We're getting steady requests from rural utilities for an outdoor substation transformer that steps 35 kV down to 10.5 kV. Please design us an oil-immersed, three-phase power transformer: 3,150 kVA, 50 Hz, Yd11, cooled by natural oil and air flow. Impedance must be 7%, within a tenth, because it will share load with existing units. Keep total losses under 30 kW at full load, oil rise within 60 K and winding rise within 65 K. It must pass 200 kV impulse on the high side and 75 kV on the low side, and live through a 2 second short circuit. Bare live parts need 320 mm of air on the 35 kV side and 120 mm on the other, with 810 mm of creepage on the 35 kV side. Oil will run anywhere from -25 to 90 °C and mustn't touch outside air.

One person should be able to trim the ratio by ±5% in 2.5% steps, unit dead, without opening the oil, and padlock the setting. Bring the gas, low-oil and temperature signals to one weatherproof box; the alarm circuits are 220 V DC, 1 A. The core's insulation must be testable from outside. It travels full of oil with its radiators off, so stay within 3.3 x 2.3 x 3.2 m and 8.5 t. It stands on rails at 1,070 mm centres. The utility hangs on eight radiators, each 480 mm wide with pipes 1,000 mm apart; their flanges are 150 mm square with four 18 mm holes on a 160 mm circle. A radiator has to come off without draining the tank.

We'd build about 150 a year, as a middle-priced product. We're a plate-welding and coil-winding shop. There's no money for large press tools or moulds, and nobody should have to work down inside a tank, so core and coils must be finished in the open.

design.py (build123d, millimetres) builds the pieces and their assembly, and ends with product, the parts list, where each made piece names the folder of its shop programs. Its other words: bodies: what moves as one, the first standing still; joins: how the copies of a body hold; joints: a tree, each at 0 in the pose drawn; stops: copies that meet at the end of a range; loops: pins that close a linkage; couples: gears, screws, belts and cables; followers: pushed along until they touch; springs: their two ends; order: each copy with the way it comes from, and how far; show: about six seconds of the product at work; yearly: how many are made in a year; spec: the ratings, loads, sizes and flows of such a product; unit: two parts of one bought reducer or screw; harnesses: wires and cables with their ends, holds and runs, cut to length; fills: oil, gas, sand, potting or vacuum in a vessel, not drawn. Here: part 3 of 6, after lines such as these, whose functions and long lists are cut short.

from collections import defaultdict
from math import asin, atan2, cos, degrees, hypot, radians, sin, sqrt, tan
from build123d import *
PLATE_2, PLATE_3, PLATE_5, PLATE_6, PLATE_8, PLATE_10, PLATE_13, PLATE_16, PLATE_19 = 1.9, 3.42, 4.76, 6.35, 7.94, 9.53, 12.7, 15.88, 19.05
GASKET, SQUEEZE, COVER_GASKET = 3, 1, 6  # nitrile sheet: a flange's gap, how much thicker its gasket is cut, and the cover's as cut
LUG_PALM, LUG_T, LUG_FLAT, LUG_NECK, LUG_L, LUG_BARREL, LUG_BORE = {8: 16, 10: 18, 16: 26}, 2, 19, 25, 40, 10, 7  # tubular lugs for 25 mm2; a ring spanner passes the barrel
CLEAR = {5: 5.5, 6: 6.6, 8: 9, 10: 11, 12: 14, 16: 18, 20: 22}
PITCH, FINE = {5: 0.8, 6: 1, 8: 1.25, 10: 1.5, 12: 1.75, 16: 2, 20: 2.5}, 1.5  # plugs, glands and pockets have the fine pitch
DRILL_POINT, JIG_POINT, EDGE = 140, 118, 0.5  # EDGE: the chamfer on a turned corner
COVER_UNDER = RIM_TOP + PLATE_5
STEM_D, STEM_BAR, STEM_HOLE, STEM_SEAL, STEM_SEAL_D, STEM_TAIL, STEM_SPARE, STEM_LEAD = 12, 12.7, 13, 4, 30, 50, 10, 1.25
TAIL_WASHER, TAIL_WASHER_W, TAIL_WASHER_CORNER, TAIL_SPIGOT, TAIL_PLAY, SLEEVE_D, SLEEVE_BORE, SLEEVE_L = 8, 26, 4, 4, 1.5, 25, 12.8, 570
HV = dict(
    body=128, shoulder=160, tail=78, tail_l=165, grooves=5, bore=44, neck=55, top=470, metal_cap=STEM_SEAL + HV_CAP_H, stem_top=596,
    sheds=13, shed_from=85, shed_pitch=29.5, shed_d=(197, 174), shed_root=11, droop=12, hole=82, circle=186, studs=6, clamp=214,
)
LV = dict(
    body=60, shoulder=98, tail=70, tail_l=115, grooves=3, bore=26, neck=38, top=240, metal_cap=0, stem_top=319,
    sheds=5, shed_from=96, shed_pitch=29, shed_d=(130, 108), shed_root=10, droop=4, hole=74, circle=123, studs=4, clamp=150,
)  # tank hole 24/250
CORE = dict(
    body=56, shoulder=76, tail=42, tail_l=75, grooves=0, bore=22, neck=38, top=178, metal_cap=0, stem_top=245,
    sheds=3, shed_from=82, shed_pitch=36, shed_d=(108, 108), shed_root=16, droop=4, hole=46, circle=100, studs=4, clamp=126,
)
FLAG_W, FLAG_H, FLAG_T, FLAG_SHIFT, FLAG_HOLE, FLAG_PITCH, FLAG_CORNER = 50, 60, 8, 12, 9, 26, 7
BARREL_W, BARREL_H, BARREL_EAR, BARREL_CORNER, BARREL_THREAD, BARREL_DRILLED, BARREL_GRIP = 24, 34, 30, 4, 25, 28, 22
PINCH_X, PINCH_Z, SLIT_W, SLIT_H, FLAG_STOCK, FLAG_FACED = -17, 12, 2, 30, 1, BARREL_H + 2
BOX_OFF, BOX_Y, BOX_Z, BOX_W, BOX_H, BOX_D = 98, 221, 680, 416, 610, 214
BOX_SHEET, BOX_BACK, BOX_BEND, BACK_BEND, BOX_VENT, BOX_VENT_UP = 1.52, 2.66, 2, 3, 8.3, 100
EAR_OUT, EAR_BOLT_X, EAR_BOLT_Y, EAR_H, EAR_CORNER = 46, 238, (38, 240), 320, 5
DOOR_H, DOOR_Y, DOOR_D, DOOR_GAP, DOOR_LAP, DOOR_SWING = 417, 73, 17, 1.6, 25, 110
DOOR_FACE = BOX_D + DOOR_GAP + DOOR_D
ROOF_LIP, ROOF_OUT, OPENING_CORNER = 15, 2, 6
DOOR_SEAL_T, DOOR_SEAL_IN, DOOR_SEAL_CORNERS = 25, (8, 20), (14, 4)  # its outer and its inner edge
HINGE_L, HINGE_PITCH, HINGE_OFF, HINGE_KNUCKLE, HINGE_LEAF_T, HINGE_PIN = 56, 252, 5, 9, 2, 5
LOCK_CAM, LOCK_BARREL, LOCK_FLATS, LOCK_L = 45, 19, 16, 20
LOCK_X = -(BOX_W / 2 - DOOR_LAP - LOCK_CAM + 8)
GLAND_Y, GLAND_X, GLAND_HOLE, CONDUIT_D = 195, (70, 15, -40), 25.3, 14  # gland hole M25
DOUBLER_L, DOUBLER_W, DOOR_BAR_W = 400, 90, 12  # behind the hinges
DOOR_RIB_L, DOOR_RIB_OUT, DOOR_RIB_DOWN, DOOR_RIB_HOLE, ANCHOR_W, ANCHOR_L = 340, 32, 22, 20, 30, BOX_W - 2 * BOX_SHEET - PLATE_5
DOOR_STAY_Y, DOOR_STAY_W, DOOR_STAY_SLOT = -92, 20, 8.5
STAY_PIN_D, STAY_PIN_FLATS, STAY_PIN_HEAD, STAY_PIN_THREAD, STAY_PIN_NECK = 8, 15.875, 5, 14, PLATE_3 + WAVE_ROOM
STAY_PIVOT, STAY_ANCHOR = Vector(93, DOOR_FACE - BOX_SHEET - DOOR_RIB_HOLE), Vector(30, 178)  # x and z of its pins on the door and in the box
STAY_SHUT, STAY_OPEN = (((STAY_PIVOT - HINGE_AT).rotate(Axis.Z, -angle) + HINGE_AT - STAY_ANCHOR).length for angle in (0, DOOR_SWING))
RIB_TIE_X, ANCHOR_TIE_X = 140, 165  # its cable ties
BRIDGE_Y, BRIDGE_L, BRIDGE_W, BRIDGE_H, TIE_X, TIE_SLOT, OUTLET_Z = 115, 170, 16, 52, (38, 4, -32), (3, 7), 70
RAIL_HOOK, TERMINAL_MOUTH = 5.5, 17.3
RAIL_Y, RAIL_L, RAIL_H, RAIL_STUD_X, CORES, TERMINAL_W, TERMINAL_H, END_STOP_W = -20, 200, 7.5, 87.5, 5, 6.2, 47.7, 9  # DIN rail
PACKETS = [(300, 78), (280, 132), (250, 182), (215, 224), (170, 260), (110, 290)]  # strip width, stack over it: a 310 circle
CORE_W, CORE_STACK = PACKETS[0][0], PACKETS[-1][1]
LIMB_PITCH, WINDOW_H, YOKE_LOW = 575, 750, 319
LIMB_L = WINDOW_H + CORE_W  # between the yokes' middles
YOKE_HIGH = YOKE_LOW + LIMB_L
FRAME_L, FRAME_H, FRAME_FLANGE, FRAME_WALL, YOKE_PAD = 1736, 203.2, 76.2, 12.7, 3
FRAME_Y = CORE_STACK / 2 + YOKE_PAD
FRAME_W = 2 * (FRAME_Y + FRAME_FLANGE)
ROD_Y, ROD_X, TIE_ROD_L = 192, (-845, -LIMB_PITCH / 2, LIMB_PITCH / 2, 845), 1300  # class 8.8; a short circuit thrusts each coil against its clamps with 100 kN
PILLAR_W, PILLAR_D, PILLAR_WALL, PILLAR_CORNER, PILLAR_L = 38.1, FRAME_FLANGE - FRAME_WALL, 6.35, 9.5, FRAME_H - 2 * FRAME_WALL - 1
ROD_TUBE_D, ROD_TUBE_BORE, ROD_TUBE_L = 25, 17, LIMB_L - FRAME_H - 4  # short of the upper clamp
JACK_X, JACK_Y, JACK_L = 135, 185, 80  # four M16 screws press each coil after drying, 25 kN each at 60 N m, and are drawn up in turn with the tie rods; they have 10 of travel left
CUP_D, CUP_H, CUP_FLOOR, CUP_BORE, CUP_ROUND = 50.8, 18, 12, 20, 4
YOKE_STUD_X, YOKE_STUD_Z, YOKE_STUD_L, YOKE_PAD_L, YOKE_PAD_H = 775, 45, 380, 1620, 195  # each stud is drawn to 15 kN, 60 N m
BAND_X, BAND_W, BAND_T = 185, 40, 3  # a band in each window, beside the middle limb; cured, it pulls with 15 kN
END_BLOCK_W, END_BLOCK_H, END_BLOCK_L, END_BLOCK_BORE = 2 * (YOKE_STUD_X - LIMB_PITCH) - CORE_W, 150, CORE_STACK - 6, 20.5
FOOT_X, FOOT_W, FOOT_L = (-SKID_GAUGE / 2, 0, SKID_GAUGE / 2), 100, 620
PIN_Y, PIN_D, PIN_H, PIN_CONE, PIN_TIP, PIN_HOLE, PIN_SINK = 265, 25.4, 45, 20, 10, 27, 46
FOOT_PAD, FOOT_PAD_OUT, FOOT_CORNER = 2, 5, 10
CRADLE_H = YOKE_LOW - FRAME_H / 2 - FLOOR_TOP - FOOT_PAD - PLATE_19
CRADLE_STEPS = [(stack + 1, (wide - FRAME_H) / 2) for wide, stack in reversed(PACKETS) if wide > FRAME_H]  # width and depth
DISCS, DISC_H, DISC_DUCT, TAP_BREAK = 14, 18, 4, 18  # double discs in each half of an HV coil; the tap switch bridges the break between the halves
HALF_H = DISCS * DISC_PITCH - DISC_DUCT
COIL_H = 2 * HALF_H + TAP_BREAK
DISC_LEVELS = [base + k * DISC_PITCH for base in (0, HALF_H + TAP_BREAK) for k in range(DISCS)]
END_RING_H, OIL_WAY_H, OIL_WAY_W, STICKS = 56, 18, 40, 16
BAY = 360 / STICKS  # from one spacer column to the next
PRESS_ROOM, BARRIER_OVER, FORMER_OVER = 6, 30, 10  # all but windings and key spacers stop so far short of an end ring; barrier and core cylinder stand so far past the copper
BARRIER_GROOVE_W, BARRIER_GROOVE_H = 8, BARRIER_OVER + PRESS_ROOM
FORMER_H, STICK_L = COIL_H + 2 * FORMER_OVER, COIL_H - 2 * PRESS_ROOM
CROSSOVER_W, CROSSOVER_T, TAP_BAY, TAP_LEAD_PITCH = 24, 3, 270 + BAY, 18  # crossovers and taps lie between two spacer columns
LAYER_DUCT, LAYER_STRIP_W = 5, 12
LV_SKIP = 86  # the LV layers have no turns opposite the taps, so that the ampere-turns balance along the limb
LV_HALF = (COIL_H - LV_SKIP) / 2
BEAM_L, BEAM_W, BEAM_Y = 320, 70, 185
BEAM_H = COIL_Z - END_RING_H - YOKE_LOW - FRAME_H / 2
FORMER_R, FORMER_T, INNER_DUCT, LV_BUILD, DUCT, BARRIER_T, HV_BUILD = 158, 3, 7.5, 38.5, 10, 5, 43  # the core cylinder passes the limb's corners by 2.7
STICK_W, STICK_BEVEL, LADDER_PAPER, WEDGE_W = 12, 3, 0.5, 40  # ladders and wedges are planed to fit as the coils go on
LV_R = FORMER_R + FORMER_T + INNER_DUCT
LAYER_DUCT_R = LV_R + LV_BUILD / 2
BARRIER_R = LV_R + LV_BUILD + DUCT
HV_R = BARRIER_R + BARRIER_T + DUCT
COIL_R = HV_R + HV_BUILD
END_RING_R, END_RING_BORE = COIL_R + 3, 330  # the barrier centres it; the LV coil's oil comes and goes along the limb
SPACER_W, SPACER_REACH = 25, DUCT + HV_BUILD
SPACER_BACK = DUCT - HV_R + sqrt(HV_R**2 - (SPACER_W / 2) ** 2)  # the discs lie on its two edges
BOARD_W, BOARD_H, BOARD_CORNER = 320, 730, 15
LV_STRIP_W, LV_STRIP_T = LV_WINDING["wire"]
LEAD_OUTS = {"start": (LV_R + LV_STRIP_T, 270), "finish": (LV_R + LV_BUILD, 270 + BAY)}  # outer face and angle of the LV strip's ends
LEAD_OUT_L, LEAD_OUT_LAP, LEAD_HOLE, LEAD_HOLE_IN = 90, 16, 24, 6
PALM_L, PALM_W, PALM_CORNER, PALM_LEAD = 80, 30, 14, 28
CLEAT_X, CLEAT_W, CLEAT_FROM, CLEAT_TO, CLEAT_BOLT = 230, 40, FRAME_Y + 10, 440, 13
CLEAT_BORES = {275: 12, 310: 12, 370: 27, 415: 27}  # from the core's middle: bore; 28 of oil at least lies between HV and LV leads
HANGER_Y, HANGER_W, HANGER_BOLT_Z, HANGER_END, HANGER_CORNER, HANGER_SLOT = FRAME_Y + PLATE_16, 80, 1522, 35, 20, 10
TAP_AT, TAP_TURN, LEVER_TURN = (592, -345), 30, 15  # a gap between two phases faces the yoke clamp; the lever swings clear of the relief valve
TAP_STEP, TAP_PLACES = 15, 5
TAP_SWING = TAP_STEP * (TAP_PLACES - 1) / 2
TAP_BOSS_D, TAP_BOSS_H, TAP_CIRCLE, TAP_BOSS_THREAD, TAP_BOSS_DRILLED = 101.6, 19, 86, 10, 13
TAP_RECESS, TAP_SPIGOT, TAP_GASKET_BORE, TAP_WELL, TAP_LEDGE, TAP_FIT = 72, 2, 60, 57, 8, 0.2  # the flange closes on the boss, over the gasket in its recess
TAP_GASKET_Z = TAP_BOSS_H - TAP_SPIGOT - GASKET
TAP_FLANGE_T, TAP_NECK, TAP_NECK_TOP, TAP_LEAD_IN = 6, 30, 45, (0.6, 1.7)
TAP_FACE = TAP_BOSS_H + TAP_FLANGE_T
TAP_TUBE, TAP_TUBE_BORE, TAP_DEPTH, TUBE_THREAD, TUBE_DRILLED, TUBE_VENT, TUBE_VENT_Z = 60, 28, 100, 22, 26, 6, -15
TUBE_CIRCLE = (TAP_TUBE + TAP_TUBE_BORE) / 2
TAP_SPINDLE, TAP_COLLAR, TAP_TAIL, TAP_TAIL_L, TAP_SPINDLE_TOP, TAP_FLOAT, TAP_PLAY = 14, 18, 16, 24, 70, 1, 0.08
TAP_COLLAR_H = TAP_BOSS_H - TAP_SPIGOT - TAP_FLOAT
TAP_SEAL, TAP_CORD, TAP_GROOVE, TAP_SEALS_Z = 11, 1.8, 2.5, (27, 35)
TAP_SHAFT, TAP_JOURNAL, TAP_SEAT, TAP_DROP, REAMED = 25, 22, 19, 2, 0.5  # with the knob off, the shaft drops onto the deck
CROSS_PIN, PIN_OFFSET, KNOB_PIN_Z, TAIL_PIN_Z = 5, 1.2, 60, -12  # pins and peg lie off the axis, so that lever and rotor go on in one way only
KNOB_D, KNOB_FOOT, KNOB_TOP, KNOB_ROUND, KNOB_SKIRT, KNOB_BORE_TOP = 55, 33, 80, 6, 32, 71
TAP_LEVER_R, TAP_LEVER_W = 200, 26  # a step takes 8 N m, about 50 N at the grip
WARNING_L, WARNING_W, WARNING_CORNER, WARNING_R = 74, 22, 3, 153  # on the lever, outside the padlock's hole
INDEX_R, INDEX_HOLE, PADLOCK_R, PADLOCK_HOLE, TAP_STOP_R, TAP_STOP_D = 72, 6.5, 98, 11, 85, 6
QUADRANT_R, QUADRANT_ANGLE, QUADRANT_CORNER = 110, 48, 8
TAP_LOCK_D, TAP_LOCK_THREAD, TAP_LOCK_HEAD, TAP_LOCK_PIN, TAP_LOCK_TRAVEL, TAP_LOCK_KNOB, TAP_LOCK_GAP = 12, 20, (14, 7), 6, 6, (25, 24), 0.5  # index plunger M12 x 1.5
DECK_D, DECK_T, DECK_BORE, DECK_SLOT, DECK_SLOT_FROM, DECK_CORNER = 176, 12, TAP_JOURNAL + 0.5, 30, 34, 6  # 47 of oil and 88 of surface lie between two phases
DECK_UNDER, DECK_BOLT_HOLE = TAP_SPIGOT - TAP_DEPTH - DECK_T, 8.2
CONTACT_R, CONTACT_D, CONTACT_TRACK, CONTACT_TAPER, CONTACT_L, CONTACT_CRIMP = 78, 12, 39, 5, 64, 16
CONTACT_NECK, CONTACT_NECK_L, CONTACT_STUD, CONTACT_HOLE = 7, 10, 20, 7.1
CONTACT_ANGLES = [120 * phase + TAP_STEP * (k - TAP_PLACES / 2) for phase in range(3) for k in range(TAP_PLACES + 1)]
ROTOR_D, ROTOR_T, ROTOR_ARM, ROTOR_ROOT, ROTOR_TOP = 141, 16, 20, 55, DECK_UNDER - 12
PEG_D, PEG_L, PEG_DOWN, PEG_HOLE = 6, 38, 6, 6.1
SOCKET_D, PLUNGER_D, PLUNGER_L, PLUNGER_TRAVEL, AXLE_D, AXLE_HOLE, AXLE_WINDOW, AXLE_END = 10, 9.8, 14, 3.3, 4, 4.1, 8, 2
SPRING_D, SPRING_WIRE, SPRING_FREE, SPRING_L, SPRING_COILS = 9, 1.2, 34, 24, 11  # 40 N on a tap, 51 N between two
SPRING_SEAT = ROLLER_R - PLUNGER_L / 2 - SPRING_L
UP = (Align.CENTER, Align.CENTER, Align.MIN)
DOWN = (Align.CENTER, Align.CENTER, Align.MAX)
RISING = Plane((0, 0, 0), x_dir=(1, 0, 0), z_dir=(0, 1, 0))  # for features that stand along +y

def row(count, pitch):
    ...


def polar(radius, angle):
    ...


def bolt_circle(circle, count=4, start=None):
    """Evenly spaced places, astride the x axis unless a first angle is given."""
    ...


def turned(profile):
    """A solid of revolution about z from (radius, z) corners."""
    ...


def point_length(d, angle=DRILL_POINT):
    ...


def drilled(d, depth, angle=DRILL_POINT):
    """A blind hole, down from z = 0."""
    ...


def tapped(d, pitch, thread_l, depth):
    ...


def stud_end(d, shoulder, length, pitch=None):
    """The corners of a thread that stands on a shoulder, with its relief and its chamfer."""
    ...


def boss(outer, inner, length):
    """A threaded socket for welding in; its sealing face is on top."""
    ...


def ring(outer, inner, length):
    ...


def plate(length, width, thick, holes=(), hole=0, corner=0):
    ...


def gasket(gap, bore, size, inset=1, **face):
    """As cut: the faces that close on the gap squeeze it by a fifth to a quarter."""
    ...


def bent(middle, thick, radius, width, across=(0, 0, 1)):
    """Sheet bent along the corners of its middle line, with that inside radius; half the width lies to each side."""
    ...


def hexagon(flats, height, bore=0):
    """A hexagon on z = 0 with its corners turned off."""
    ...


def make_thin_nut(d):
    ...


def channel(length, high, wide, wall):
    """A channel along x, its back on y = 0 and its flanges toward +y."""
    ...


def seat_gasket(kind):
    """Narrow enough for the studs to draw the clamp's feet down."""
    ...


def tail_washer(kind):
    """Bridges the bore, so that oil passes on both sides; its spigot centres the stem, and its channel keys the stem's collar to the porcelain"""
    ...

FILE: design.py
def make_lv_gasket():
    return seat_gasket(LV)


def make_earth_gasket():
    return seat_gasket(CORE)


def make_hv_tail_washer():
    return tail_washer(HV)


def make_lv_tail_washer():
    return tail_washer(LV)


def make_earth_tail_washer():
    return tail_washer(CORE)


def make_lead_palm():
    """A nut clamps it to the stem's collar; the leads are brazed to it"""
    return plate(PALM_L, PALM_W, PLATE_6, [(0, 0)], STEM_HOLE, PALM_CORNER)


def make_stem_seal():
    return gasket(STEM_SEAL, STEM_BAR, STEM_SEAL_D, inset=0)


def make_stem_sleeve():
    """Paper round the HV stem, which eases the field where it passes the cover"""
    return ring(SLEEVE_D, SLEEVE_BORE, SLEEVE_L)


FLAG_HOLES = [(FLAG_SHIFT + x, BARREL_H + FLAG_H / 2 + z) for x in row(2, FLAG_PITCH) for z in row(2, FLAG_PITCH)]


def flag_casting():
    """Barrel and blade, with stock on the blade's two contact faces."""
    side, left, right, top = BARREL_W / 2, FLAG_SHIFT - FLAG_W / 2, FLAG_SHIFT + FLAG_W / 2, BARREL_H + FLAG_H
    with BuildPart() as part:
        with BuildSketch():
            with Locations(((side - BARREL_EAR) / 2, 0)):
                RectangleRounded(BARREL_EAR + side, BARREL_W, BARREL_CORNER)
        extrude(amount=BARREL_H)
        fillet(part.edges().group_by(Axis.Z)[-1], BARREL_CORNER / 2)
        with BuildSketch(Plane.XZ) as blade:
            Polygon((left, PINCH_Z), (side - 4, PINCH_Z), (right, FLAG_FACED), (right, top), (left, top), align=None)
            fillet([v for v in blade.vertices() if v.Y > BARREL_H], FLAG_CORNER)
        extrude(amount=FLAG_T / 2 + FLAG_STOCK, both=True)
        fillet(part.edges(Select.NEW), 1)
    return part.part


def make_terminal_flag():
    """Screws onto the stem; a bolt draws its slit shut."""
    with BuildPart() as part:
        add(flag_casting())
        with Locations(*[(FLAG_SHIFT, y, FLAG_FACED) for y in row(2, 2 * FLAG_T)]):
            Box(2 * FLAG_W, FLAG_T, FLAG_H, align=UP, mode=Mode.SUBTRACT)
        with BuildSketch(Plane.XZ):
            with Locations(*FLAG_HOLES):
                Circle(FLAG_HOLE / 2)
        extrude(amount=FLAG_T, both=True, mode=Mode.SUBTRACT)
        add(tapped(STEM_D, PITCH[STEM_D], BARREL_THREAD, BARREL_DRILLED), rotation=(180, 0, 0), mode=Mode.SUBTRACT)
        Box(3 * BARREL_EAR, SLIT_W, SLIT_H, align=UP, mode=Mode.SUBTRACT)
        with Locations(Pos(PINCH_X, 0, PINCH_Z) * RISING.location):
            Cylinder(4, BARREL_W, align=UP, mode=Mode.SUBTRACT)
            Cylinder(CLEAR[8] / 2, BARREL_W, align=DOWN, mode=Mode.SUBTRACT)
    return part.part


# ================================================================ terminal box
def make_box_back():
    with BuildPart() as part:
        with BuildSketch():
            Rectangle(BOX_W, BOX_H)
            with Locations((0, sum(EAR_BOLT_Y) / 2)):
                RectangleRounded(BOX_W + 2 * EAR_OUT, EAR_H, EAR_CORNER)
            with Locations(*[(s * EAR_BOLT_X, y) for s in (-1, 1) for y in EAR_BOLT_Y]):
                Circle(CLEAR[10] / 2, mode=Mode.SUBTRACT)
            with Locations(*[(x, GLAND_Y) for x in GLAND_X]):
                Circle(GLAND_HOLE / 2, mode=Mode.SUBTRACT)
        extrude(amount=BOX_BACK)
    return part.part


def make_box_shell():
    x, z = (BOX_W - BOX_SHEET) / 2, BOX_D - BOX_SHEET / 2
    with BuildPart() as part:
        add(bent([(-x, 0, BOX_BACK), (-x, 0, z), (x, 0, z), (x, 0, BOX_BACK)], BOX_SHEET, BOX_BEND, BOX_H, across=(0, 1, 0)))
        with BuildSketch(Plane.XY.offset(BOX_D)):
            with Locations((0, DOOR_Y)):
                RectangleRounded(BOX_W - 2 * DOOR_LAP, DOOR_H - 2 * DOOR_LAP, OPENING_CORNER)
        extrude(amount=-BOX_SHEET, mode=Mode.SUBTRACT)
        with BuildSketch(Plane.YZ):
            with Locations((BOX_VENT_UP - BOX_H / 2, BOX_D / 2)):
                Circle(BOX_VENT / 2)
        extrude(amount=BOX_W, mode=Mode.SUBTRACT)  # for the vent plug
    return part.part


def make_box_floor():
    with BuildPart() as part:
        with BuildSketch() as sketch:
            Rectangle(BOX_W - 2 * BOX_SHEET, BOX_D - BOX_SHEET - BOX_BACK, align=(Align.CENTER, Align.MAX))
            fillet(sketch.vertices().group_by(Axis.Y)[0], BOX_BEND)
            with Locations((0, -OUTLET_Z)):
                Circle(GLAND_HOLE / 2, mode=Mode.SUBTRACT)  # for the station's cable
        extrude(amount=BOX_SHEET)
    return part.part


def make_box_roof():
    y = BOX_SHEET / 2
    return bent([(0, y, 0), (0, y, DOOR_FACE + ROOF_OUT), (0, -ROOF_LIP, DOOR_FACE + ROOF_OUT)], BOX_SHEET, BOX_BEND, BOX_W, across=(1, 0, 0))


def make_hinge_doubler():
    return plate(DOUBLER_W, DOUBLER_L, PLATE_5, corner=3)


def make_door_bar():
    return plate(DOOR_BAR_W, DOUBLER_L, PLATE_5)


def make_door_rib():
    """Stiffens the door and carries the stay, which lies on y = 0; the door's inside is z = 0"""
    middle = -BOX_BACK / 2
    with BuildPart() as part:
        add(bent([(0, -DOOR_RIB_DOWN, middle), (0, middle, middle), (0, middle, -DOOR_RIB_OUT)], BOX_BACK, BACK_BEND, DOOR_RIB_L, across=(1, 0, 0)))
        with BuildSketch(Plane.XZ):
            with Locations((STAY_PIVOT.X, -DOOR_RIB_HOLE), (RIB_TIE_X, -DOOR_RIB_HOLE)):
                Circle(CLEAR[6] / 2)
        extrude(amount=BOX_BACK, mode=Mode.SUBTRACT)
    return part.part


def make_stay_anchor():
    """Crosses the box from its far wall to the hinge doubler"""
    return plate(ANCHOR_L, ANCHOR_W, PLATE_5, [(STAY_ANCHOR.X + PLATE_5 / 2, 0)], CLEAR[6])


def make_door_stay():
    """Turns on the door; the end of its slot stops the door on the pin in the box"""
    first, last = STAY_SHUT - 3, STAY_OPEN - (DOOR_STAY_SLOT - STAY_PIN_D) / 2
    with BuildPart() as part:
        with BuildSketch():
            SlotCenterPoint((last / 2, 0), (last + 2, 0), DOOR_STAY_W)
            SlotCenterPoint(((first + last) / 2, 0), (last, 0), DOOR_STAY_SLOT, mode=Mode.SUBTRACT)
            Circle(DOOR_STAY_SLOT / 2, mode=Mode.SUBTRACT)
        extrude(amount=PLATE_3)
    return part.part


def make_stay_pin():
    """Its nut draws the shoulder down on z = 0; in the box, the head presses a wave washer onto the stay, whose friction holds the door"""
    with BuildPart() as part:
        with BuildSketch(Plane.XY.offset(STAY_PIN_NECK)):
            RegularPolygon(STAY_PIN_FLATS / 2, 6, major_radius=False)
        extrude(amount=STAY_PIN_HEAD)
        Cylinder(STAY_PIN_D / 2, STAY_PIN_NECK, align=UP)
        add(turned([(0, 0), *stud_end(6, 0, STAY_PIN_THREAD)]), rotation=(180, 0, 0))
    return part.part


def make_tie_bridge():
    """The three cables are tied to it between their glands and the terminals"""
    x, z = BRIDGE_L / 2, BRIDGE_H - BOX_BACK / 2
    with BuildPart() as part:
        add(bent([(-x, 0, 0), (-x, 0, z), (x, 0, z), (x, 0, 0)], BOX_BACK, BACK_BEND, BRIDGE_W, across=(0, 1, 0)))
        with BuildSketch():
            with Locations(*[(tie + side, 0) for tie in TIE_X for side in row(2, CONDUIT_D)]):
                SlotOverall(TIE_SLOT[1], TIE_SLOT[0], rotation=90)
        extrude(amount=BRIDGE_H, mode=Mode.SUBTRACT)
    return part.part


def make_gland_plug():
    with BuildPart() as part:
        add(hexagon(29, 4))
        Cylinder(12.5, 8, align=DOWN)
    return part.part


def make_vent_plug():
    with BuildPart() as part:
        add(hexagon(12, 5))
        Cylinder(4, 8, align=DOWN)
    return part.part


def lock_outline(play):
    with BuildSketch() as sketch:
        Circle((LOCK_BARREL + play) / 2)
        Rectangle(2 * LOCK_BARREL, LOCK_FLATS + play, mode=Mode.INTERSECT)
    return sketch.sketch


def make_box_door():
    """A pan with open corners; its face lies on z = 0."""
    x, y, z, relief = (BOX_W - BOX_SHEET) / 2, (DOOR_H - BOX_SHEET) / 2, -BOX_SHEET / 2, 2 * (BOX_BEND + BOX_SHEET)
    with BuildPart() as part:
        add(bent([(-x, 0, -DOOR_D), (-x, 0, z), (x, 0, z), (x, 0, -DOOR_D)], BOX_SHEET, BOX_BEND, DOOR_H - relief, across=(0, 1, 0)))
        add(bent([(0, -y, -DOOR_D), (0, -y, z), (0, y, z), (0, y, -DOOR_D)], BOX_SHEET, BOX_BEND, BOX_W - relief, across=(1, 0, 0)))
        extrude(Pos(LOCK_X, 0) * lock_outline(0.2), amount=-BOX_SHEET, mode=Mode.SUBTRACT)
    return part.part


def make_door_seal():
    with BuildPart() as part:
        with BuildSketch():
            for inset, corner, mode in zip(DOOR_SEAL_IN, DOOR_SEAL_CORNERS, (Mode.ADD, Mode.SUBTRACT)):
                RectangleRounded(BOX_W - 2 * inset, DOOR_H - 2 * inset, corner, mode=mode)
        extrude(amount=-DOOR_SEAL_T)  # the shut door squeezes it by nearly a third
    return part.part


def hinge_leaf(reach, knuckles):
    """A leaf that lies on x = -HINGE_OFF and reaches along z; the pin runs along y."""
    with BuildPart() as part:
        with Locations((-HINGE_OFF, 0, reach / 2)):
            Box(HINGE_LEAF_T, HINGE_L, abs(reach), align=(Align.MIN, Align.CENTER, Align.CENTER))
        Box(3 * HINGE_OFF, HINGE_L, HINGE_KNUCKLE + 2, mode=Mode.SUBTRACT)
        for y, length in knuckles:
            with Locations((0, y, 0)):
                Cylinder(HINGE_KNUCKLE / 2, length, rotation=(90, 0, 0))
            with Locations((-HINGE_OFF, y, reach / 2)):
                Box(HINGE_LEAF_T, length, abs(reach), align=(Align.MIN, Align.CENTER, Align.CENTER))
    return part.part


def make_hinge_frame_leaf():
    with BuildPart() as part:
        add(hinge_leaf(-20, [(s * 3 * HINGE_L / 8, HINGE_L / 4) for s in (-1, 1)]))
        Cylinder(HINGE_PIN / 2, HINGE_L, rotation=(90, 0, 0), mode=Mode.SUBTRACT)
    return part.part


def make_hinge_door_leaf():
    with BuildPart() as part:
        add(hinge_leaf(18, [(0, HINGE_L / 2 - 0.2)]))
        Cylinder(HINGE_PIN / 2 + 0.05, HINGE_L, rotation=(90, 0, 0), mode=Mode.SUBTRACT)
    return part.part


def make_hinge_pin():
    """The knurl under its head is left off"""
    with BuildPart() as part:
        Cylinder(HINGE_KNUCKLE / 2, HINGE_LEAF_T, align=UP)
        Cylinder(HINGE_PIN / 2, HINGE_L, align=DOWN)
        chamfer([part.edges().sort_by(Axis.Z)[k] for k in (0, -1)], 2 * EDGE)
    return part.part


def make_lock_barrel():
    with BuildPart() as part:
        Cylinder(11.5, 2.5, align=UP)
        chamfer(part.edges().sort_by(Axis.Z)[-1], 1)
        extrude(lock_outline(0), amount=-LOCK_L)
        Cylinder(6.55, 3 * LOCK_L, mode=Mode.SUBTRACT)
    return part.part


def make_lock_plug():
    with BuildPart() as part:
        Box(7, 7, LOCK_L + 1.7, align=DOWN)
        with Locations((0, 0, 2.5)):
            Cylinder(6.5, LOCK_L + 2.7, align=DOWN)
            Box(2.3, 7.8, 33, mode=Mode.SUBTRACT)  # keyway
    return part.part


def make_lock_cam():
    with BuildPart() as part:
        with BuildSketch(Plane.XY.offset(-LOCK_L - 0.2)):
            with Locations((LOCK_CAM / 2 - 4, 0)):
                RectangleRounded(LOCK_CAM + 8, 16, 4)
        extrude(amount=-2)
        with BuildSketch(Plane((LOCK_CAM, 0, -LOCK_L - 0.2), x_dir=(0, 1, 0), z_dir=(1, 0, 0))):
            Polygon((-18, -7), (-6, -2), (6, -2), (18, -7), (18, -5), (6, 0), (-6, 0), (-18, -5), align=None)
        extrude(amount=-15)  # wings that draw the door onto its seal
        with Locations((0, 0, -LOCK_L - 5.7)):
            add(hexagon(8, 3.5))
        Box(7, 7, LOCK_L + 1.7, align=DOWN, mode=Mode.SUBTRACT)
    return part.part


def make_lock_nut():
    return hexagon(22, 3, LOCK_BARREL)


def make_cable_gland():
    with BuildPart() as part:
        add(turned([(0, -8), (12.5, -8), (12.5, 23), (10, 27), (0, 27)]))
        add(hexagon(29, 6.5))
        with Locations((0, 0, 11)):
            add(hexagon(29, 11))
        Cylinder(CONDUIT_D / 2, 60, mode=Mode.SUBTRACT)
    return part.part

def make_gland_nut():
    return hexagon(30, 4, 25)


def make_terminal_rail():  # DIN rail 35 x 7.5
    with BuildPart() as part:
        with BuildSketch(Plane.YZ):
            Rectangle(27, RAIL_H, align=(Align.CENTER, Align.MIN))
            with Locations((0, RAIL_H - 0.5)):
                Rectangle(35, 1)
            with Locations((0, 1)):
                Rectangle(25, RAIL_H, align=(Align.CENTER, Align.MIN), mode=Mode.SUBTRACT)
        extrude(amount=RAIL_L / 2, both=True)
        with BuildSketch():
            with GridLocations(25, 1, RAIL_L // 25, 1):
                SlotOverall(15, 5.3)
        extrude(amount=1, mode=Mode.SUBTRACT)
    return part.part


def rail_block(wide, high, deep):
    """What slides on the rail, whose front face lies at z = RAIL_HOOK."""
    with BuildPart() as part:
        Box(wide, high, deep + RAIL_HOOK, align=UP)
        with Locations((0, 0, RAIL_HOOK)):
            Box(wide, 32, RAIL_HOOK, align=DOWN, mode=Mode.SUBTRACT)
            Box(wide, 35.2, 1.2, align=DOWN, mode=Mode.SUBTRACT)
    return part.part


def make_rail_terminal():
    with BuildPart() as part:
        add(rail_block(TERMINAL_W, TERMINAL_H, 31.5))
        with Locations((0, 0, RAIL_HOOK)):
            Box(TERMINAL_W, 0.7 * TERMINAL_H, 42, align=UP)
        with Locations(*[(0, y, TERMINAL_MOUTH + RAIL_HOOK) for y in row(2, TERMINAL_H)]):
            Box(TERMINAL_W / 2, 16, 8, mode=Mode.SUBTRACT)
    return part.part


def make_rail_end_clamp():
    return rail_block(END_STOP_W, 44, 28)


# ================================================================ core and coils
def core_leg(outline):
    """Packets of strip, stacked along y; outline gives a strip's mitred corners from half its width. The mitres' step laps are plain cuts"""
    with BuildPart() as part:
        for wide, stack in PACKETS:
            with BuildSketch(Plane.XZ):
                Polygon(*outline(wide / 2), align=None)
            extrude(amount=stack / 2, both=True)
    return part.part


def make_yoke():
    """As the lower yoke: mitred at the ends, with a V for the middle limb."""
    return core_leg(lambda w: [(-LIMB_PITCH - w, -w), (LIMB_PITCH + w, -w), (LIMB_PITCH - w, w), (w, w), (0, 0), (-w, w), (w - LIMB_PITCH, w)])


def make_outer_limb():
    return core_leg(lambda w: [(-w, -w), (w, w), (w, LIMB_L - w), (-w, LIMB_L + w)])


def make_middle_limb():
    return core_leg(lambda w: [(0, 0), (w, w), (w, LIMB_L - w), (0, LIMB_L), (-w, LIMB_L - w), (-w, w)])


YOKE_STUDS = [(x, z) for x in row(2, 2 * YOKE_STUD_X) for z in row(2, 2 * YOKE_STUD_Z)]
JACKS = [x + dx for x in row(3, LIMB_PITCH) for dx in row(2, 2 * JACK_X)]


def flange_holes():
    """x, size and side of each plain hole in a yoke clamp's flanges; the one toward the coils is at +z."""
    toward_coils = [(x, CLEAR[16], 1) for x in ROD_X] + [(x, CLEAR[12], 1) for x in row(2, 2 * CLEAT_X)]
    return toward_coils + [(x, CLEAR[16], -1) for x in FOOT_X + ROD_X]


def make_yoke_clamp():
    with BuildPart() as part:
        add(channel(FRAME_L, FRAME_H, FRAME_FLANGE, FRAME_WALL))
        with BuildSketch(Plane.XZ):
            with Locations(*YOKE_STUDS):
                Circle(CLEAR[20] / 2)
        extrude(amount=-FRAME_WALL, mode=Mode.SUBTRACT)
        for x, d, side in flange_holes():
            with Locations((x, ROD_Y - FRAME_Y)):
                Cylinder(d / 2, FRAME_H, align=UP if side > 0 else DOWN, mode=Mode.SUBTRACT)
        with Locations(*[(x, JACK_Y - FRAME_Y) for x in JACKS]):
            Cylinder(8, FRAME_H, align=UP, mode=Mode.SUBTRACT)  # tapped M16
    return part.part


def make_yoke_band():
    """Resin-glass tape, wound tight round a yoke and both its clamps over a first turn of pressboard; it draws the clamps' middles in."""
    tip, edge = (FRAME_W / 2, FRAME_H / 2), (PACKETS[0][1] / 2, CORE_W / 2)
    half = [tip, edge, (-edge[0], edge[1]), (-tip[0], tip[1])]
    corners = half + [(-x, -y) for x, y in half]
    with BuildPart() as part:
        with BuildSketch():
            Polygon(*corners, align=None)
            offset(amount=BAND_T)
            Polygon(*corners, align=None, mode=Mode.SUBTRACT)
        extrude(amount=BAND_W / 2, both=True)
    return part.part


def make_pressure_cup():
    """Spreads the thrust of a jack screw over the end ring."""
    with BuildPart() as part:
        Cylinder(CUP_D / 2, CUP_H, align=UP)
        fillet(part.edges().sort_by(Axis.Z)[-1], CUP_ROUND)
        with Locations((0, 0, CUP_FLOOR)):
            Cylinder(CUP_BORE / 2, CUP_H, align=UP, mode=Mode.SUBTRACT)
    return part.part


def make_rod_pillar():
    """Stands between a clamp's flanges, and takes the pull of the tie rod in it to the web."""
    with BuildPart() as part:
        with BuildSketch():
            RectangleRounded(PILLAR_W, PILLAR_D, PILLAR_CORNER)
            offset(amount=-PILLAR_WALL, mode=Mode.SUBTRACT)
        extrude(amount=PILLAR_L)
    return part.part


def make_yoke_pad():
    return plate(YOKE_PAD_L, YOKE_PAD_H, YOKE_PAD, YOKE_STUDS, CLEAR[20])


def make_core_end_block():
    """Sits on two yoke studs and bears on the outer limb's edge; it is shorter than the stack, so that the clamps squeeze the core."""
    return plate(END_BLOCK_W, END_BLOCK_H, END_BLOCK_L, [(0, z) for z in row(2, 2 * YOKE_STUD_Z)], END_BLOCK_BORE)


def make_core_foot():
    with BuildPart() as part:
        add(plate(FOOT_W, FOOT_L, PLATE_19, [(0, y) for y in row(2, 2 * PIN_Y)], PIN_HOLE, FOOT_CORNER))
        with GridLocations(1, 2 * ROD_Y, 1, 2):
            Cylinder(8, PLATE_19, align=UP, mode=Mode.SUBTRACT)  # tapped M16
        with GridLocations(1, 2 * PIN_Y, 1, 2):
            Cone(PIN_SINK / 2, PIN_D / 2, (PIN_SINK - PIN_D) / 2, align=UP, mode=Mode.SUBTRACT)  # room for the pin's weld
    return part.part


def make_foot_pad():
    """Keeps a foot off the floor, and the core's hum out of the tank."""
    return plate(FOOT_W + 2 * FOOT_PAD_OUT, FOOT_L + 2 * FOOT_PAD_OUT, FOOT_PAD, [(0, y) for y in row(2, 2 * PIN_Y)], PIN_SINK, FOOT_CORNER + FOOT_PAD_OUT)


def make_tie_rod_tube():
    """Covers the rod's thread where it passes the HV coils."""
    return ring(ROD_TUBE_D, ROD_TUBE_BORE, ROD_TUBE_L)


def make_yoke_bridge():
    return plate(FOOT_W, FRAME_W, PLATE_19, [(0, y) for y in row(2, 2 * ROD_Y)], 16, FOOT_CORNER)  # tapped M16


def make_lead_cleat():
    """Holds two delta leads and two bundles of tap leads, or a star lead; y counts from the core's middle."""
    with BuildPart() as part:
        with Locations((0, CLEAT_FROM, 0)):
            Box(CLEAT_W, CLEAT_TO - CLEAT_FROM, CLEAT_W, align=(Align.CENTER, Align.MIN, Align.MIN))
        with Locations((0, ROD_Y, 0)):
            Cylinder(CLEAT_BOLT / 2, CLEAT_W, align=UP, mode=Mode.SUBTRACT)
        for y, d in CLEAT_BORES.items():
            with Locations((0, y, CLEAT_W / 2)):
                Cylinder(d / 2, CLEAT_W, rotation=(0, 90, 0), mode=Mode.SUBTRACT)
    return part.part


def make_yoke_cradle():
    with BuildPart() as part:
        add(plate(FOOT_W, FRAME_W, CRADLE_H, [(0, y) for y in row(2, 2 * ROD_Y)], CLEAR[16]))
        with Locations((0, 0, CRADLE_H)):
            for wide, deep in CRADLE_STEPS:
                Box(FOOT_W, wide, deep, align=DOWN, mode=Mode.SUBTRACT)
    return part.part


def make_coil_beam():
    """Lies between a lower clamp and an end ring."""
    return plate(BEAM_L, BEAM_W, BEAM_H)


LEAD_HOLES = [polar(r - LEAD_HOLE_IN, -angle) for r, angle in LEAD_OUTS.values()]  # the upper ring lies face down


def make_end_ring():
    """Bears the coils on a pad at each spacer column; oil reaches the ducts between them, and the barrier stands in its groove."""
    with BuildPart() as part:
        add(ring(2 * END_RING_R, END_RING_BORE, END_RING_H))
        with BuildSketch(Plane.XY.offset(END_RING_H)):
            with PolarLocations(BARRIER_R, STICKS):
                Rectangle(END_RING_R - FORMER_R + DUCT, OIL_WAY_W)
        extrude(amount=-OIL_WAY_H, mode=Mode.SUBTRACT)
        with BuildSketch(Plane.XY.offset(END_RING_H)):
            Circle(BARRIER_R + (BARRIER_T + BARRIER_GROOVE_W) / 2)
            Circle(BARRIER_R + (BARRIER_T - BARRIER_GROOVE_W) / 2, mode=Mode.SUBTRACT)
        extrude(amount=-BARRIER_GROOVE_H, mode=Mode.SUBTRACT)
        with Locations(*LEAD_HOLES):
            Cylinder(LEAD_HOLE / 2, END_RING_H, align=UP, mode=Mode.SUBTRACT)
    return part.part


def coil_tube(inside, build, high):
    return ring(2 * (inside + build), 2 * inside, high)


def make_core_cylinder():
    return coil_tube(FORMER_R, FORMER_T, FORMER_H)


def on_former(across):
    return sqrt(FORMER_R**2 - across**2), across


def flat_wedge_outline(base):
    """Between a flat of the limb, so far from its axis, and the core cylinder."""
    return [(base, WEDGE_W / 2), (base, -WEDGE_W / 2), *[on_former(y / 2) for y in (-WEDGE_W, -STICK_W, STICK_W, WEDGE_W)]]


def step_wedge_outline():
    """Fills the step of the limb that lies under the ladder's strip at 45 degrees."""
    x, y = PACKETS[3][0] / 2, PACKETS[2][1] / 2
    top = on_former(x)[0]
    return [(x, y), *[on_former(y + (top - y) * k / 3) for k in range(4)]]


WEDGE_OUTLINES = {"Edge wedge": flat_wedge_outline(CORE_W / 2), "Face wedge": flat_wedge_outline(CORE_STACK / 2), "Step wedge": step_wedge_outline()}


def core_wedge(name):
    """Eight are driven in round each limb, so that the LV coil stands on the steel every 45 degrees; their lead-in is left off"""
    with BuildPart() as part:
        with BuildSketch():
            Polygon(*WEDGE_OUTLINES[name], align=None)
        extrude(amount=FORMER_H)
    return part.part


def make_edge_wedge():
    return core_wedge("Edge wedge")


def make_face_wedge():
    return core_wedge("Face wedge")


def make_step_wedge():
    return core_wedge("Step wedge")


def duct_ladder(inside, duct, start):
    """Pressboard strips on a sheet of paper, wrapped on once."""
    with BuildPart() as part:
        with BuildSketch():
            with PolarLocations(inside, STICKS, start):
                Rectangle(3 * duct, STICK_W)
            Circle(inside + duct, mode=Mode.INTERSECT)
            Circle(inside + LADDER_PAPER)
            Circle(inside, mode=Mode.SUBTRACT)
        extrude(amount=STICK_L)
    return part.part


def make_inner_ladder():
    return duct_ladder(LV_R - INNER_DUCT, INNER_DUCT, 0)


def make_outer_ladder():
    return duct_ladder(BARRIER_R - DUCT, DUCT, BAY / 2)


def lv_layers(high):
    """Strips that are wound in with the layer paper keep the middle duct open."""
    with BuildPart() as part:
        add(ring(2 * (LV_R + LV_BUILD), 2 * LV_R, high))
        with BuildSketch():
            Circle(LAYER_DUCT_R + LAYER_DUCT / 2)
            Circle(LAYER_DUCT_R - LAYER_DUCT / 2, mode=Mode.SUBTRACT)
            with PolarLocations(LAYER_DUCT_R, STICKS):
                Rectangle(2 * LAYER_DUCT, LAYER_STRIP_W, mode=Mode.SUBTRACT)
        extrude(amount=high, mode=Mode.SUBTRACT)
    return part.part


def lv_crossing(high):
    """Where the eight layers pass the collar; their steep turns are one straight bar"""
    with BuildPart() as part:
        with Locations((LAYER_DUCT_R, 0, 0)):
            Box(LV_BUILD - 2 * CROSSOVER_T, LAYER_STRIP_W, high, align=UP)
    return part.part


def make_lv_coil():
    """The strip's two ends are turned up from the first and the last layer, and stand out of the end ring."""
    with BuildPart() as part:
        add(lv_crossing(COIL_H))
        with Locations((0, 0, 0), (0, 0, LV_HALF + LV_SKIP)):
            add(lv_layers(LV_HALF))
        for r, angle in LEAD_OUTS.values():
            with BuildSketch(Plane.XY.offset(COIL_H)):
                Circle(r)
                Circle(r - LV_STRIP_T, mode=Mode.SUBTRACT)
                with PolarLocations(r, 1, angle):
                    Rectangle(LV_BUILD, LV_STRIP_W, mode=Mode.INTERSECT)
            extrude(amount=LEAD_OUT_L)
    return part.part


def make_lv_collar():
    """Is wound in with the layers, and carries the clamping force across their skip."""
    with BuildPart() as part:
        add(lv_layers(LV_SKIP))
        add(lv_crossing(LV_SKIP), mode=Mode.SUBTRACT)
    return part.part


def make_barrier_cylinder():
    """Stands on the floor of the lower end ring's groove, and ends short of the upper one's."""
    return coil_tube(BARRIER_R, BARRIER_T, BARRIER_GROOVE_H + COIL_H + BARRIER_OVER)


def make_hv_coil():
    """One half, from the break outward; the strip crosses from one double disc to the next at +x."""
    with BuildPart() as part:
        with BuildSketch(Plane.YZ):
            with Locations(*[(HV_R, z) for z in DISC_LEVELS[:DISCS]]):
                Rectangle(HV_BUILD, DISC_H, align=(Align.MIN, Align.MIN))
        revolve(axis=Axis.Z)
        with BuildSketch():
            Circle(COIL_R)
            Circle(COIL_R - CROSSOVER_T, mode=Mode.SUBTRACT)
            with Locations((COIL_R, 0)):
                Rectangle(HV_BUILD, CROSSOVER_W, mode=Mode.INTERSECT)
        extrude(amount=HALF_H)
    return part.part


def make_spacer_column():
    """Keeps the oil ducts behind and between the discs, and carries the clamping force from disc to disc; the key spacers, which slide on their stick, are one piece with it"""
    with BuildPart() as part:
        with BuildSketch(Plane.XZ):
            with Locations((0, PRESS_ROOM)):
                Rectangle(SPACER_REACH, STICK_L, align=(Align.MIN, Align.MIN))
            with Locations(*[(SPACER_BACK, z) for z in DISC_LEVELS]):
                Rectangle(SPACER_REACH, DISC_H, align=(Align.MIN, Align.MIN), mode=Mode.SUBTRACT)
        extrude(amount=SPACER_W / 2, both=True)
    return part.part


def make_duct_stick():
    with BuildPart() as part:
        with BuildSketch() as sketch:
            Rectangle(DUCT, STICK_W, align=(Align.MIN, Align.CENTER))
            chamfer(sketch.vertices().group_by(Axis.X)[-1], STICK_BEVEL)
        extrude(amount=STICK_L)
    return part.part


def make_phase_board():
    return plate(BOARD_W, BOARD_H, BARRIER_T, corner=BOARD_CORNER)


def hanger(reach, thick, hole, slot=0):
    with BuildPart() as part:
        with BuildSketch() as sketch:
            Rectangle(HANGER_W, reach + HANGER_END, align=(Align.CENTER, Align.MIN))
            fillet(sketch.vertices().group_by(Axis.Y)[-1], HANGER_CORNER)
            with Locations((0, reach)):
                SlotCenterToCenter(slot, hole, rotation=90, mode=Mode.SUBTRACT) if slot else Circle(hole / 2, mode=Mode.SUBTRACT)
        extrude(amount=thick)
    return part.part


def make_hanger_plate():
    """Its slot lets the feet stand on the floor while the cover lies on its stops."""
    return hanger(HANGER_BOLT_Z - YOKE_HIGH - FRAME_H / 2, PLATE_16, CLEAR[16], HANGER_SLOT)


def make_cover_ear():
    return hanger(COVER_UNDER - HANGER_BOLT_Z, PLATE_19, 16)  # tapped M16


# ================================================================ tap switch
TAP_STOP_ANGLE = TAP_SWING + degrees(asin((TAP_LEVER_W + TAP_STOP_D) / 2 / TAP_STOP_R))
TAP_STOPS = [polar(TAP_STOP_R, a) for a in row(2, 2 * TAP_STOP_ANGLE)]
TAP_SCREWS = bolt_circle(TAP_CIRCLE, 3, 60 + LEVER_TURN)
TUBE_SCREWS = bolt_circle(TUBE_CIRCLE, 3)
SOCKET_L = ROTOR_D / 2 - SPRING_SEAT - point_length(SOCKET_D - SPRING_D, JIG_POINT)  # the spring seats in the drill's cone
CONTACTS = [polar(CONTACT_R, a) for a in CONTACT_ANGLES]
KNOB_PIN = Rot(0, 0, LEVER_TURN) * Pos(PIN_OFFSET, 0, KNOB_PIN_Z) * Plane.XZ.location  # each pin lies along its z
TAIL_PIN = Pos(PIN_OFFSET, 0, TAIL_PIN_Z) * Plane.XZ.location
PEG = Pos(0, PIN_OFFSET, ROTOR_TOP - PEG_DOWN) * Rot(0, -90, 0)


def make_tap_boss():
    """The switch's tube is screwed to its ledge, inside the gasket"""
    with BuildPart() as part:
        add(boss(TAP_BOSS_D, TAP_TUBE_BORE, TAP_BOSS_H))
        Cylinder((TAP_TUBE + TAP_FIT) / 2, TAP_SPIGOT, align=UP, mode=Mode.SUBTRACT)
        with Locations(*TUBE_SCREWS):
            Cylinder(CLEAR[6] / 2, TAP_LEDGE, align=UP, mode=Mode.SUBTRACT)
        with Locations((0, 0, TAP_BOSS_H)):
            Cylinder(TAP_RECESS / 2, TAP_BOSS_H - TAP_GASKET_Z, align=DOWN, mode=Mode.SUBTRACT)
            Cylinder(TAP_WELL / 2, TAP_BOSS_H - TAP_LEDGE, align=DOWN, mode=Mode.SUBTRACT)
            with Locations(*TAP_SCREWS):
                add(tapped(6, PITCH[6], TAP_BOSS_THREAD, TAP_BOSS_DRILLED), mode=Mode.SUBTRACT)
    return part.part


def make_tap_gasket():
    return gasket(GASKET, TAP_GASKET_BORE, TAP_RECESS, inset=0)


def make_tap_housing():
    """The gland. It lifts off the spindle and bares both O-rings and the gasket, while the switch stays on the boss"""
    bore, spigot, rim, neck = TAP_SPINDLE / 2, (TAP_RECESS - TAP_FIT) / 2, TAP_BOSS_D / 2, TAP_NECK / 2
    foot, (flare, lead) = TAP_BOSS_H - TAP_SPIGOT, TAP_LEAD_IN
    with BuildPart() as part:
        add(turned([
            (bore, foot + lead), (bore + flare, foot), (spigot - EDGE, foot), (spigot, foot + EDGE), (spigot, TAP_BOSS_H), (rim, TAP_BOSS_H), (rim, TAP_FACE),
            (neck, TAP_FACE), (neck, TAP_NECK_TOP - 2 * EDGE), (neck - 2 * EDGE, TAP_NECK_TOP), (bore, TAP_NECK_TOP),
        ]))
        with Locations(*bolt_circle(TAP_CIRCLE, 3)):
            Hole(CLEAR[6] / 2)
    return part.part


def make_index_plate():
    """For each tap a hole for the lock's pin and one for a padlock"""
    with BuildPart() as part:
        with BuildSketch() as outline:
            Polygon((0, 0), *[polar(2 * QUADRANT_R, a) for a in row(2, 2 * QUADRANT_ANGLE)], align=None)
            Circle(QUADRANT_R, mode=Mode.INTERSECT)
            Circle(TAP_BOSS_D / 2)
            fillet([v for v in outline.vertices() if abs(v.Y) > 1], QUADRANT_CORNER)
            Circle(TAP_NECK / 2 + TAP_FIT, mode=Mode.SUBTRACT)
            for radius, d in ((INDEX_R, INDEX_HOLE), (PADLOCK_R, PADLOCK_HOLE)):
                with Locations(*[polar(radius, a) for a in row(TAP_PLACES, TAP_STEP)]):
                    Circle(d / 2, mode=Mode.SUBTRACT)
            for places, d in ((bolt_circle(TAP_CIRCLE, 3), CLEAR[6]), (TAP_STOPS, TAP_STOP_D)):
                with Locations(*places):
                    Circle(d / 2, mode=Mode.SUBTRACT)
        extrude(amount=PLATE_6)
    return part.part


def make_tap_knob():
    """It rests on the housing's neck, and its skirt keeps the rain off."""
    with BuildPart() as part:
        with Locations((0, 0, KNOB_FOOT)):
            Cylinder(KNOB_D / 2, KNOB_TOP - KNOB_FOOT, align=UP)
            fillet(part.edges().sort_by(Axis.Z)[-1], KNOB_ROUND)
            Cylinder(KNOB_SKIRT / 2, TAP_NECK_TOP - KNOB_FOOT, align=UP, mode=Mode.SUBTRACT)
            Cylinder(TAP_SPINDLE / 2, KNOB_BORE_TOP - KNOB_FOOT, align=UP, mode=Mode.SUBTRACT)
            add(drilled(TAP_SPINDLE - REAMED, KNOB_BORE_TOP - KNOB_FOOT + 1), rotation=(180, 0, 0), mode=Mode.SUBTRACT)
        with Locations(KNOB_PIN):
            Cylinder(CROSS_PIN / 2, KNOB_D, mode=Mode.SUBTRACT)
    return part.part


def make_tap_lever():
    with BuildPart() as part:
        with BuildSketch():
            with Locations((TAP_LEVER_R / 2, 0)):
                SlotOverall(TAP_LEVER_R, TAP_LEVER_W)
            Circle(KNOB_D / 2, mode=Mode.SUBTRACT)
            for radius, d in ((INDEX_R, TAP_LOCK_D), (PADLOCK_R, PADLOCK_HOLE)):
                with Locations((radius, 0)):
                    Circle(d / 2, mode=Mode.SUBTRACT)
        extrude(amount=PLATE_10)
    return part.part


def make_warning_plate():
    """Engraved: switch off before turning; padlock on a tap before switching on. The letters are left off"""
    return plate(WARNING_L, WARNING_W, PLATE_2, corner=WARNING_CORNER)


def make_tap_lock_body():
    with BuildPart() as part:
        Cylinder(TAP_LOCK_D / 2, TAP_LOCK_THREAD, align=DOWN)
        chamfer(part.edges().sort_by(Axis.Z)[0], 0.6 * FINE)
        add(hexagon(*TAP_LOCK_HEAD))
        Hole((TAP_LOCK_PIN + TAP_PLAY) / 2)
    return part.part


def make_tap_lock_pin():
    """Captive in its body, whose spring holds it down with 6 N, and 18 N when it is drawn"""
    r, tip, foot, (across, high) = TAP_LOCK_PIN / 2, -TAP_LOCK_THREAD - TAP_LOCK_TRAVEL, TAP_LOCK_HEAD[1], TAP_LOCK_KNOB
    with BuildPart() as part:
        with BuildSketch(Plane.XZ) as half:
            Polygon(
                (0, tip), (r - EDGE, tip), (r, tip + EDGE), (r, foot), (0.3 * across, foot), (0.3 * across, foot + high / 4),
                (across / 2, foot + high / 2), (across / 2, foot + high), (0, foot + high), align=None,
            )
            fillet(half.vertices().group_by(Axis.X)[-1], high / 4)
        revolve(axis=Axis.Z)
    return part.part


def make_tap_lock_nut():
    return make_thin_nut(TAP_LOCK_D)


def make_tap_spindle():
    """Earthed through knob and housing; its collar keeps it from being drawn up"""
    tail, collar, stem = (TAP_TAIL - TAP_PLAY) / 2, TAP_COLLAR / 2, (TAP_SPINDLE - TAP_PLAY) / 2
    flare, lead = TAP_LEAD_IN
    with BuildPart() as part:
        add(turned([
            (0, -TAP_TAIL_L), (tail - flare, -TAP_TAIL_L), (tail, lead - TAP_TAIL_L), (tail, 0), (collar, 0), (collar, TAP_COLLAR_H),
            (stem, TAP_COLLAR_H), (stem, TAP_SPINDLE_TOP - 3 * lead), (TAP_SEAL / 2, TAP_SPINDLE_TOP), (0, TAP_SPINDLE_TOP),
        ]))
        with Locations(*[(0, 0, z - TAP_GROOVE / 2) for z in TAP_SEALS_Z]):
            add(ring(TAP_SPINDLE, TAP_SEAL, TAP_GROOVE), mode=Mode.SUBTRACT)
        with Locations(KNOB_PIN, TAIL_PIN):
            Cylinder(CROSS_PIN / 2, TAP_COLLAR, mode=Mode.SUBTRACT)
    return part.part


def make_tap_shaft_seal():
    with BuildPart() as part:
        Torus((TAP_SEAL + TAP_CORD) / 2, TAP_CORD / 2)
    return part.part


def make_tap_shaft():
    r, journal, seat = TAP_SHAFT / 2, TAP_JOURNAL / 2, (TAP_SEAT - TAP_PLAY) / 2
    foot, catch = ROTOR_TOP - ROTOR_T, TAP_DROP - TAP_DEPTH
    with BuildPart() as part:
        add(turned([(0, foot), (seat - 2 * EDGE, foot), (seat, foot + 2 * EDGE), (seat, ROTOR_TOP), (journal, ROTOR_TOP), (journal, catch), (r, catch), (r, 0), (0, 0)]))
        add(drilled(TAP_TAIL - REAMED, TAP_TAIL_L + 2), mode=Mode.SUBTRACT)
        Cylinder(TAP_TAIL / 2, TAP_TAIL_L + 1, align=DOWN, mode=Mode.SUBTRACT)
        for place, d in ((TAIL_PIN, CROSS_PIN), (PEG, PEG_HOLE)):
            with Locations(place):
                Cylinder(d / 2, TAP_SHAFT, mode=Mode.SUBTRACT)
    return part.part


def make_tap_tube():
    with BuildPart() as part:
        with Locations((0, 0, -TAP_DEPTH)):
            add(ring(TAP_TUBE, TAP_TUBE_BORE, TAP_DEPTH + TAP_SPIGOT))
        for d, z, flip in ((6, TAP_SPIGOT, 0), (8, -TAP_DEPTH, 180)):
            with Locations(*[(x, y, z) for x, y in TUBE_SCREWS]):
                add(tapped(d, PITCH[d], TUBE_THREAD, TUBE_DRILLED), rotation=(flip, 0, 0), mode=Mode.SUBTRACT)
        with Locations((0, 0, TUBE_VENT_Z)):
            Cylinder(TUBE_VENT / 2, TAP_TUBE, rotation=(0, 90, 0), align=UP, mode=Mode.SUBTRACT)  # lets the air out as the tank is filled
    return part.part


def make_contact_deck():
    """A slot parts each phase from the next"""
    with BuildPart() as part:
        with BuildSketch() as outline:
            Circle(DECK_D / 2)
            with PolarLocations(DECK_SLOT_FROM + DECK_D / 2, 3, 60):
                SlotOverall(DECK_D, DECK_SLOT, mode=Mode.SUBTRACT)
            fillet([v for v in outline.vertices() if hypot(v.X, v.Y) > CONTACT_R and abs(v.Y) > 1], DECK_CORNER)
            for places, d in (([(0, 0)], DECK_BORE), (TUBE_SCREWS, DECK_BOLT_HOLE), (CONTACTS, CONTACT_HOLE)):
                with Locations(*places):
                    Circle(d / 2, mode=Mode.SUBTRACT)
        extrude(amount=DECK_T)
        with Locations((0, 0, DECK_T)):
            Cylinder((TAP_TUBE + TAP_FIT) / 2, TAP_SPIGOT, align=DOWN, mode=Mode.SUBTRACT)
    return part.part


def make_fixed_contact():
    """Its lower end is a crimp barrel for the 25 mm2 tap lead; the taper above it leads the rings onto their track"""
    r, barrel, neck = CONTACT_D / 2, LUG_BARREL / 2, CONTACT_NECK / 2
    with BuildPart() as part:
        add(turned([
            (0, -CONTACT_L), (barrel - EDGE, -CONTACT_L), (barrel, EDGE - CONTACT_L), (barrel, -CONTACT_TRACK - CONTACT_TAPER), (r, -CONTACT_TRACK),
            (r, 0), (neck, 0), (neck, CONTACT_NECK_L), *stud_end(6, CONTACT_NECK_L, CONTACT_STUD - CONTACT_NECK_L),
        ]))
        with Locations((0, 0, -CONTACT_L)):
            add(drilled(LUG_BORE, CONTACT_CRIMP), rotation=(180, 0, 0), mode=Mode.SUBTRACT)
    return part.part
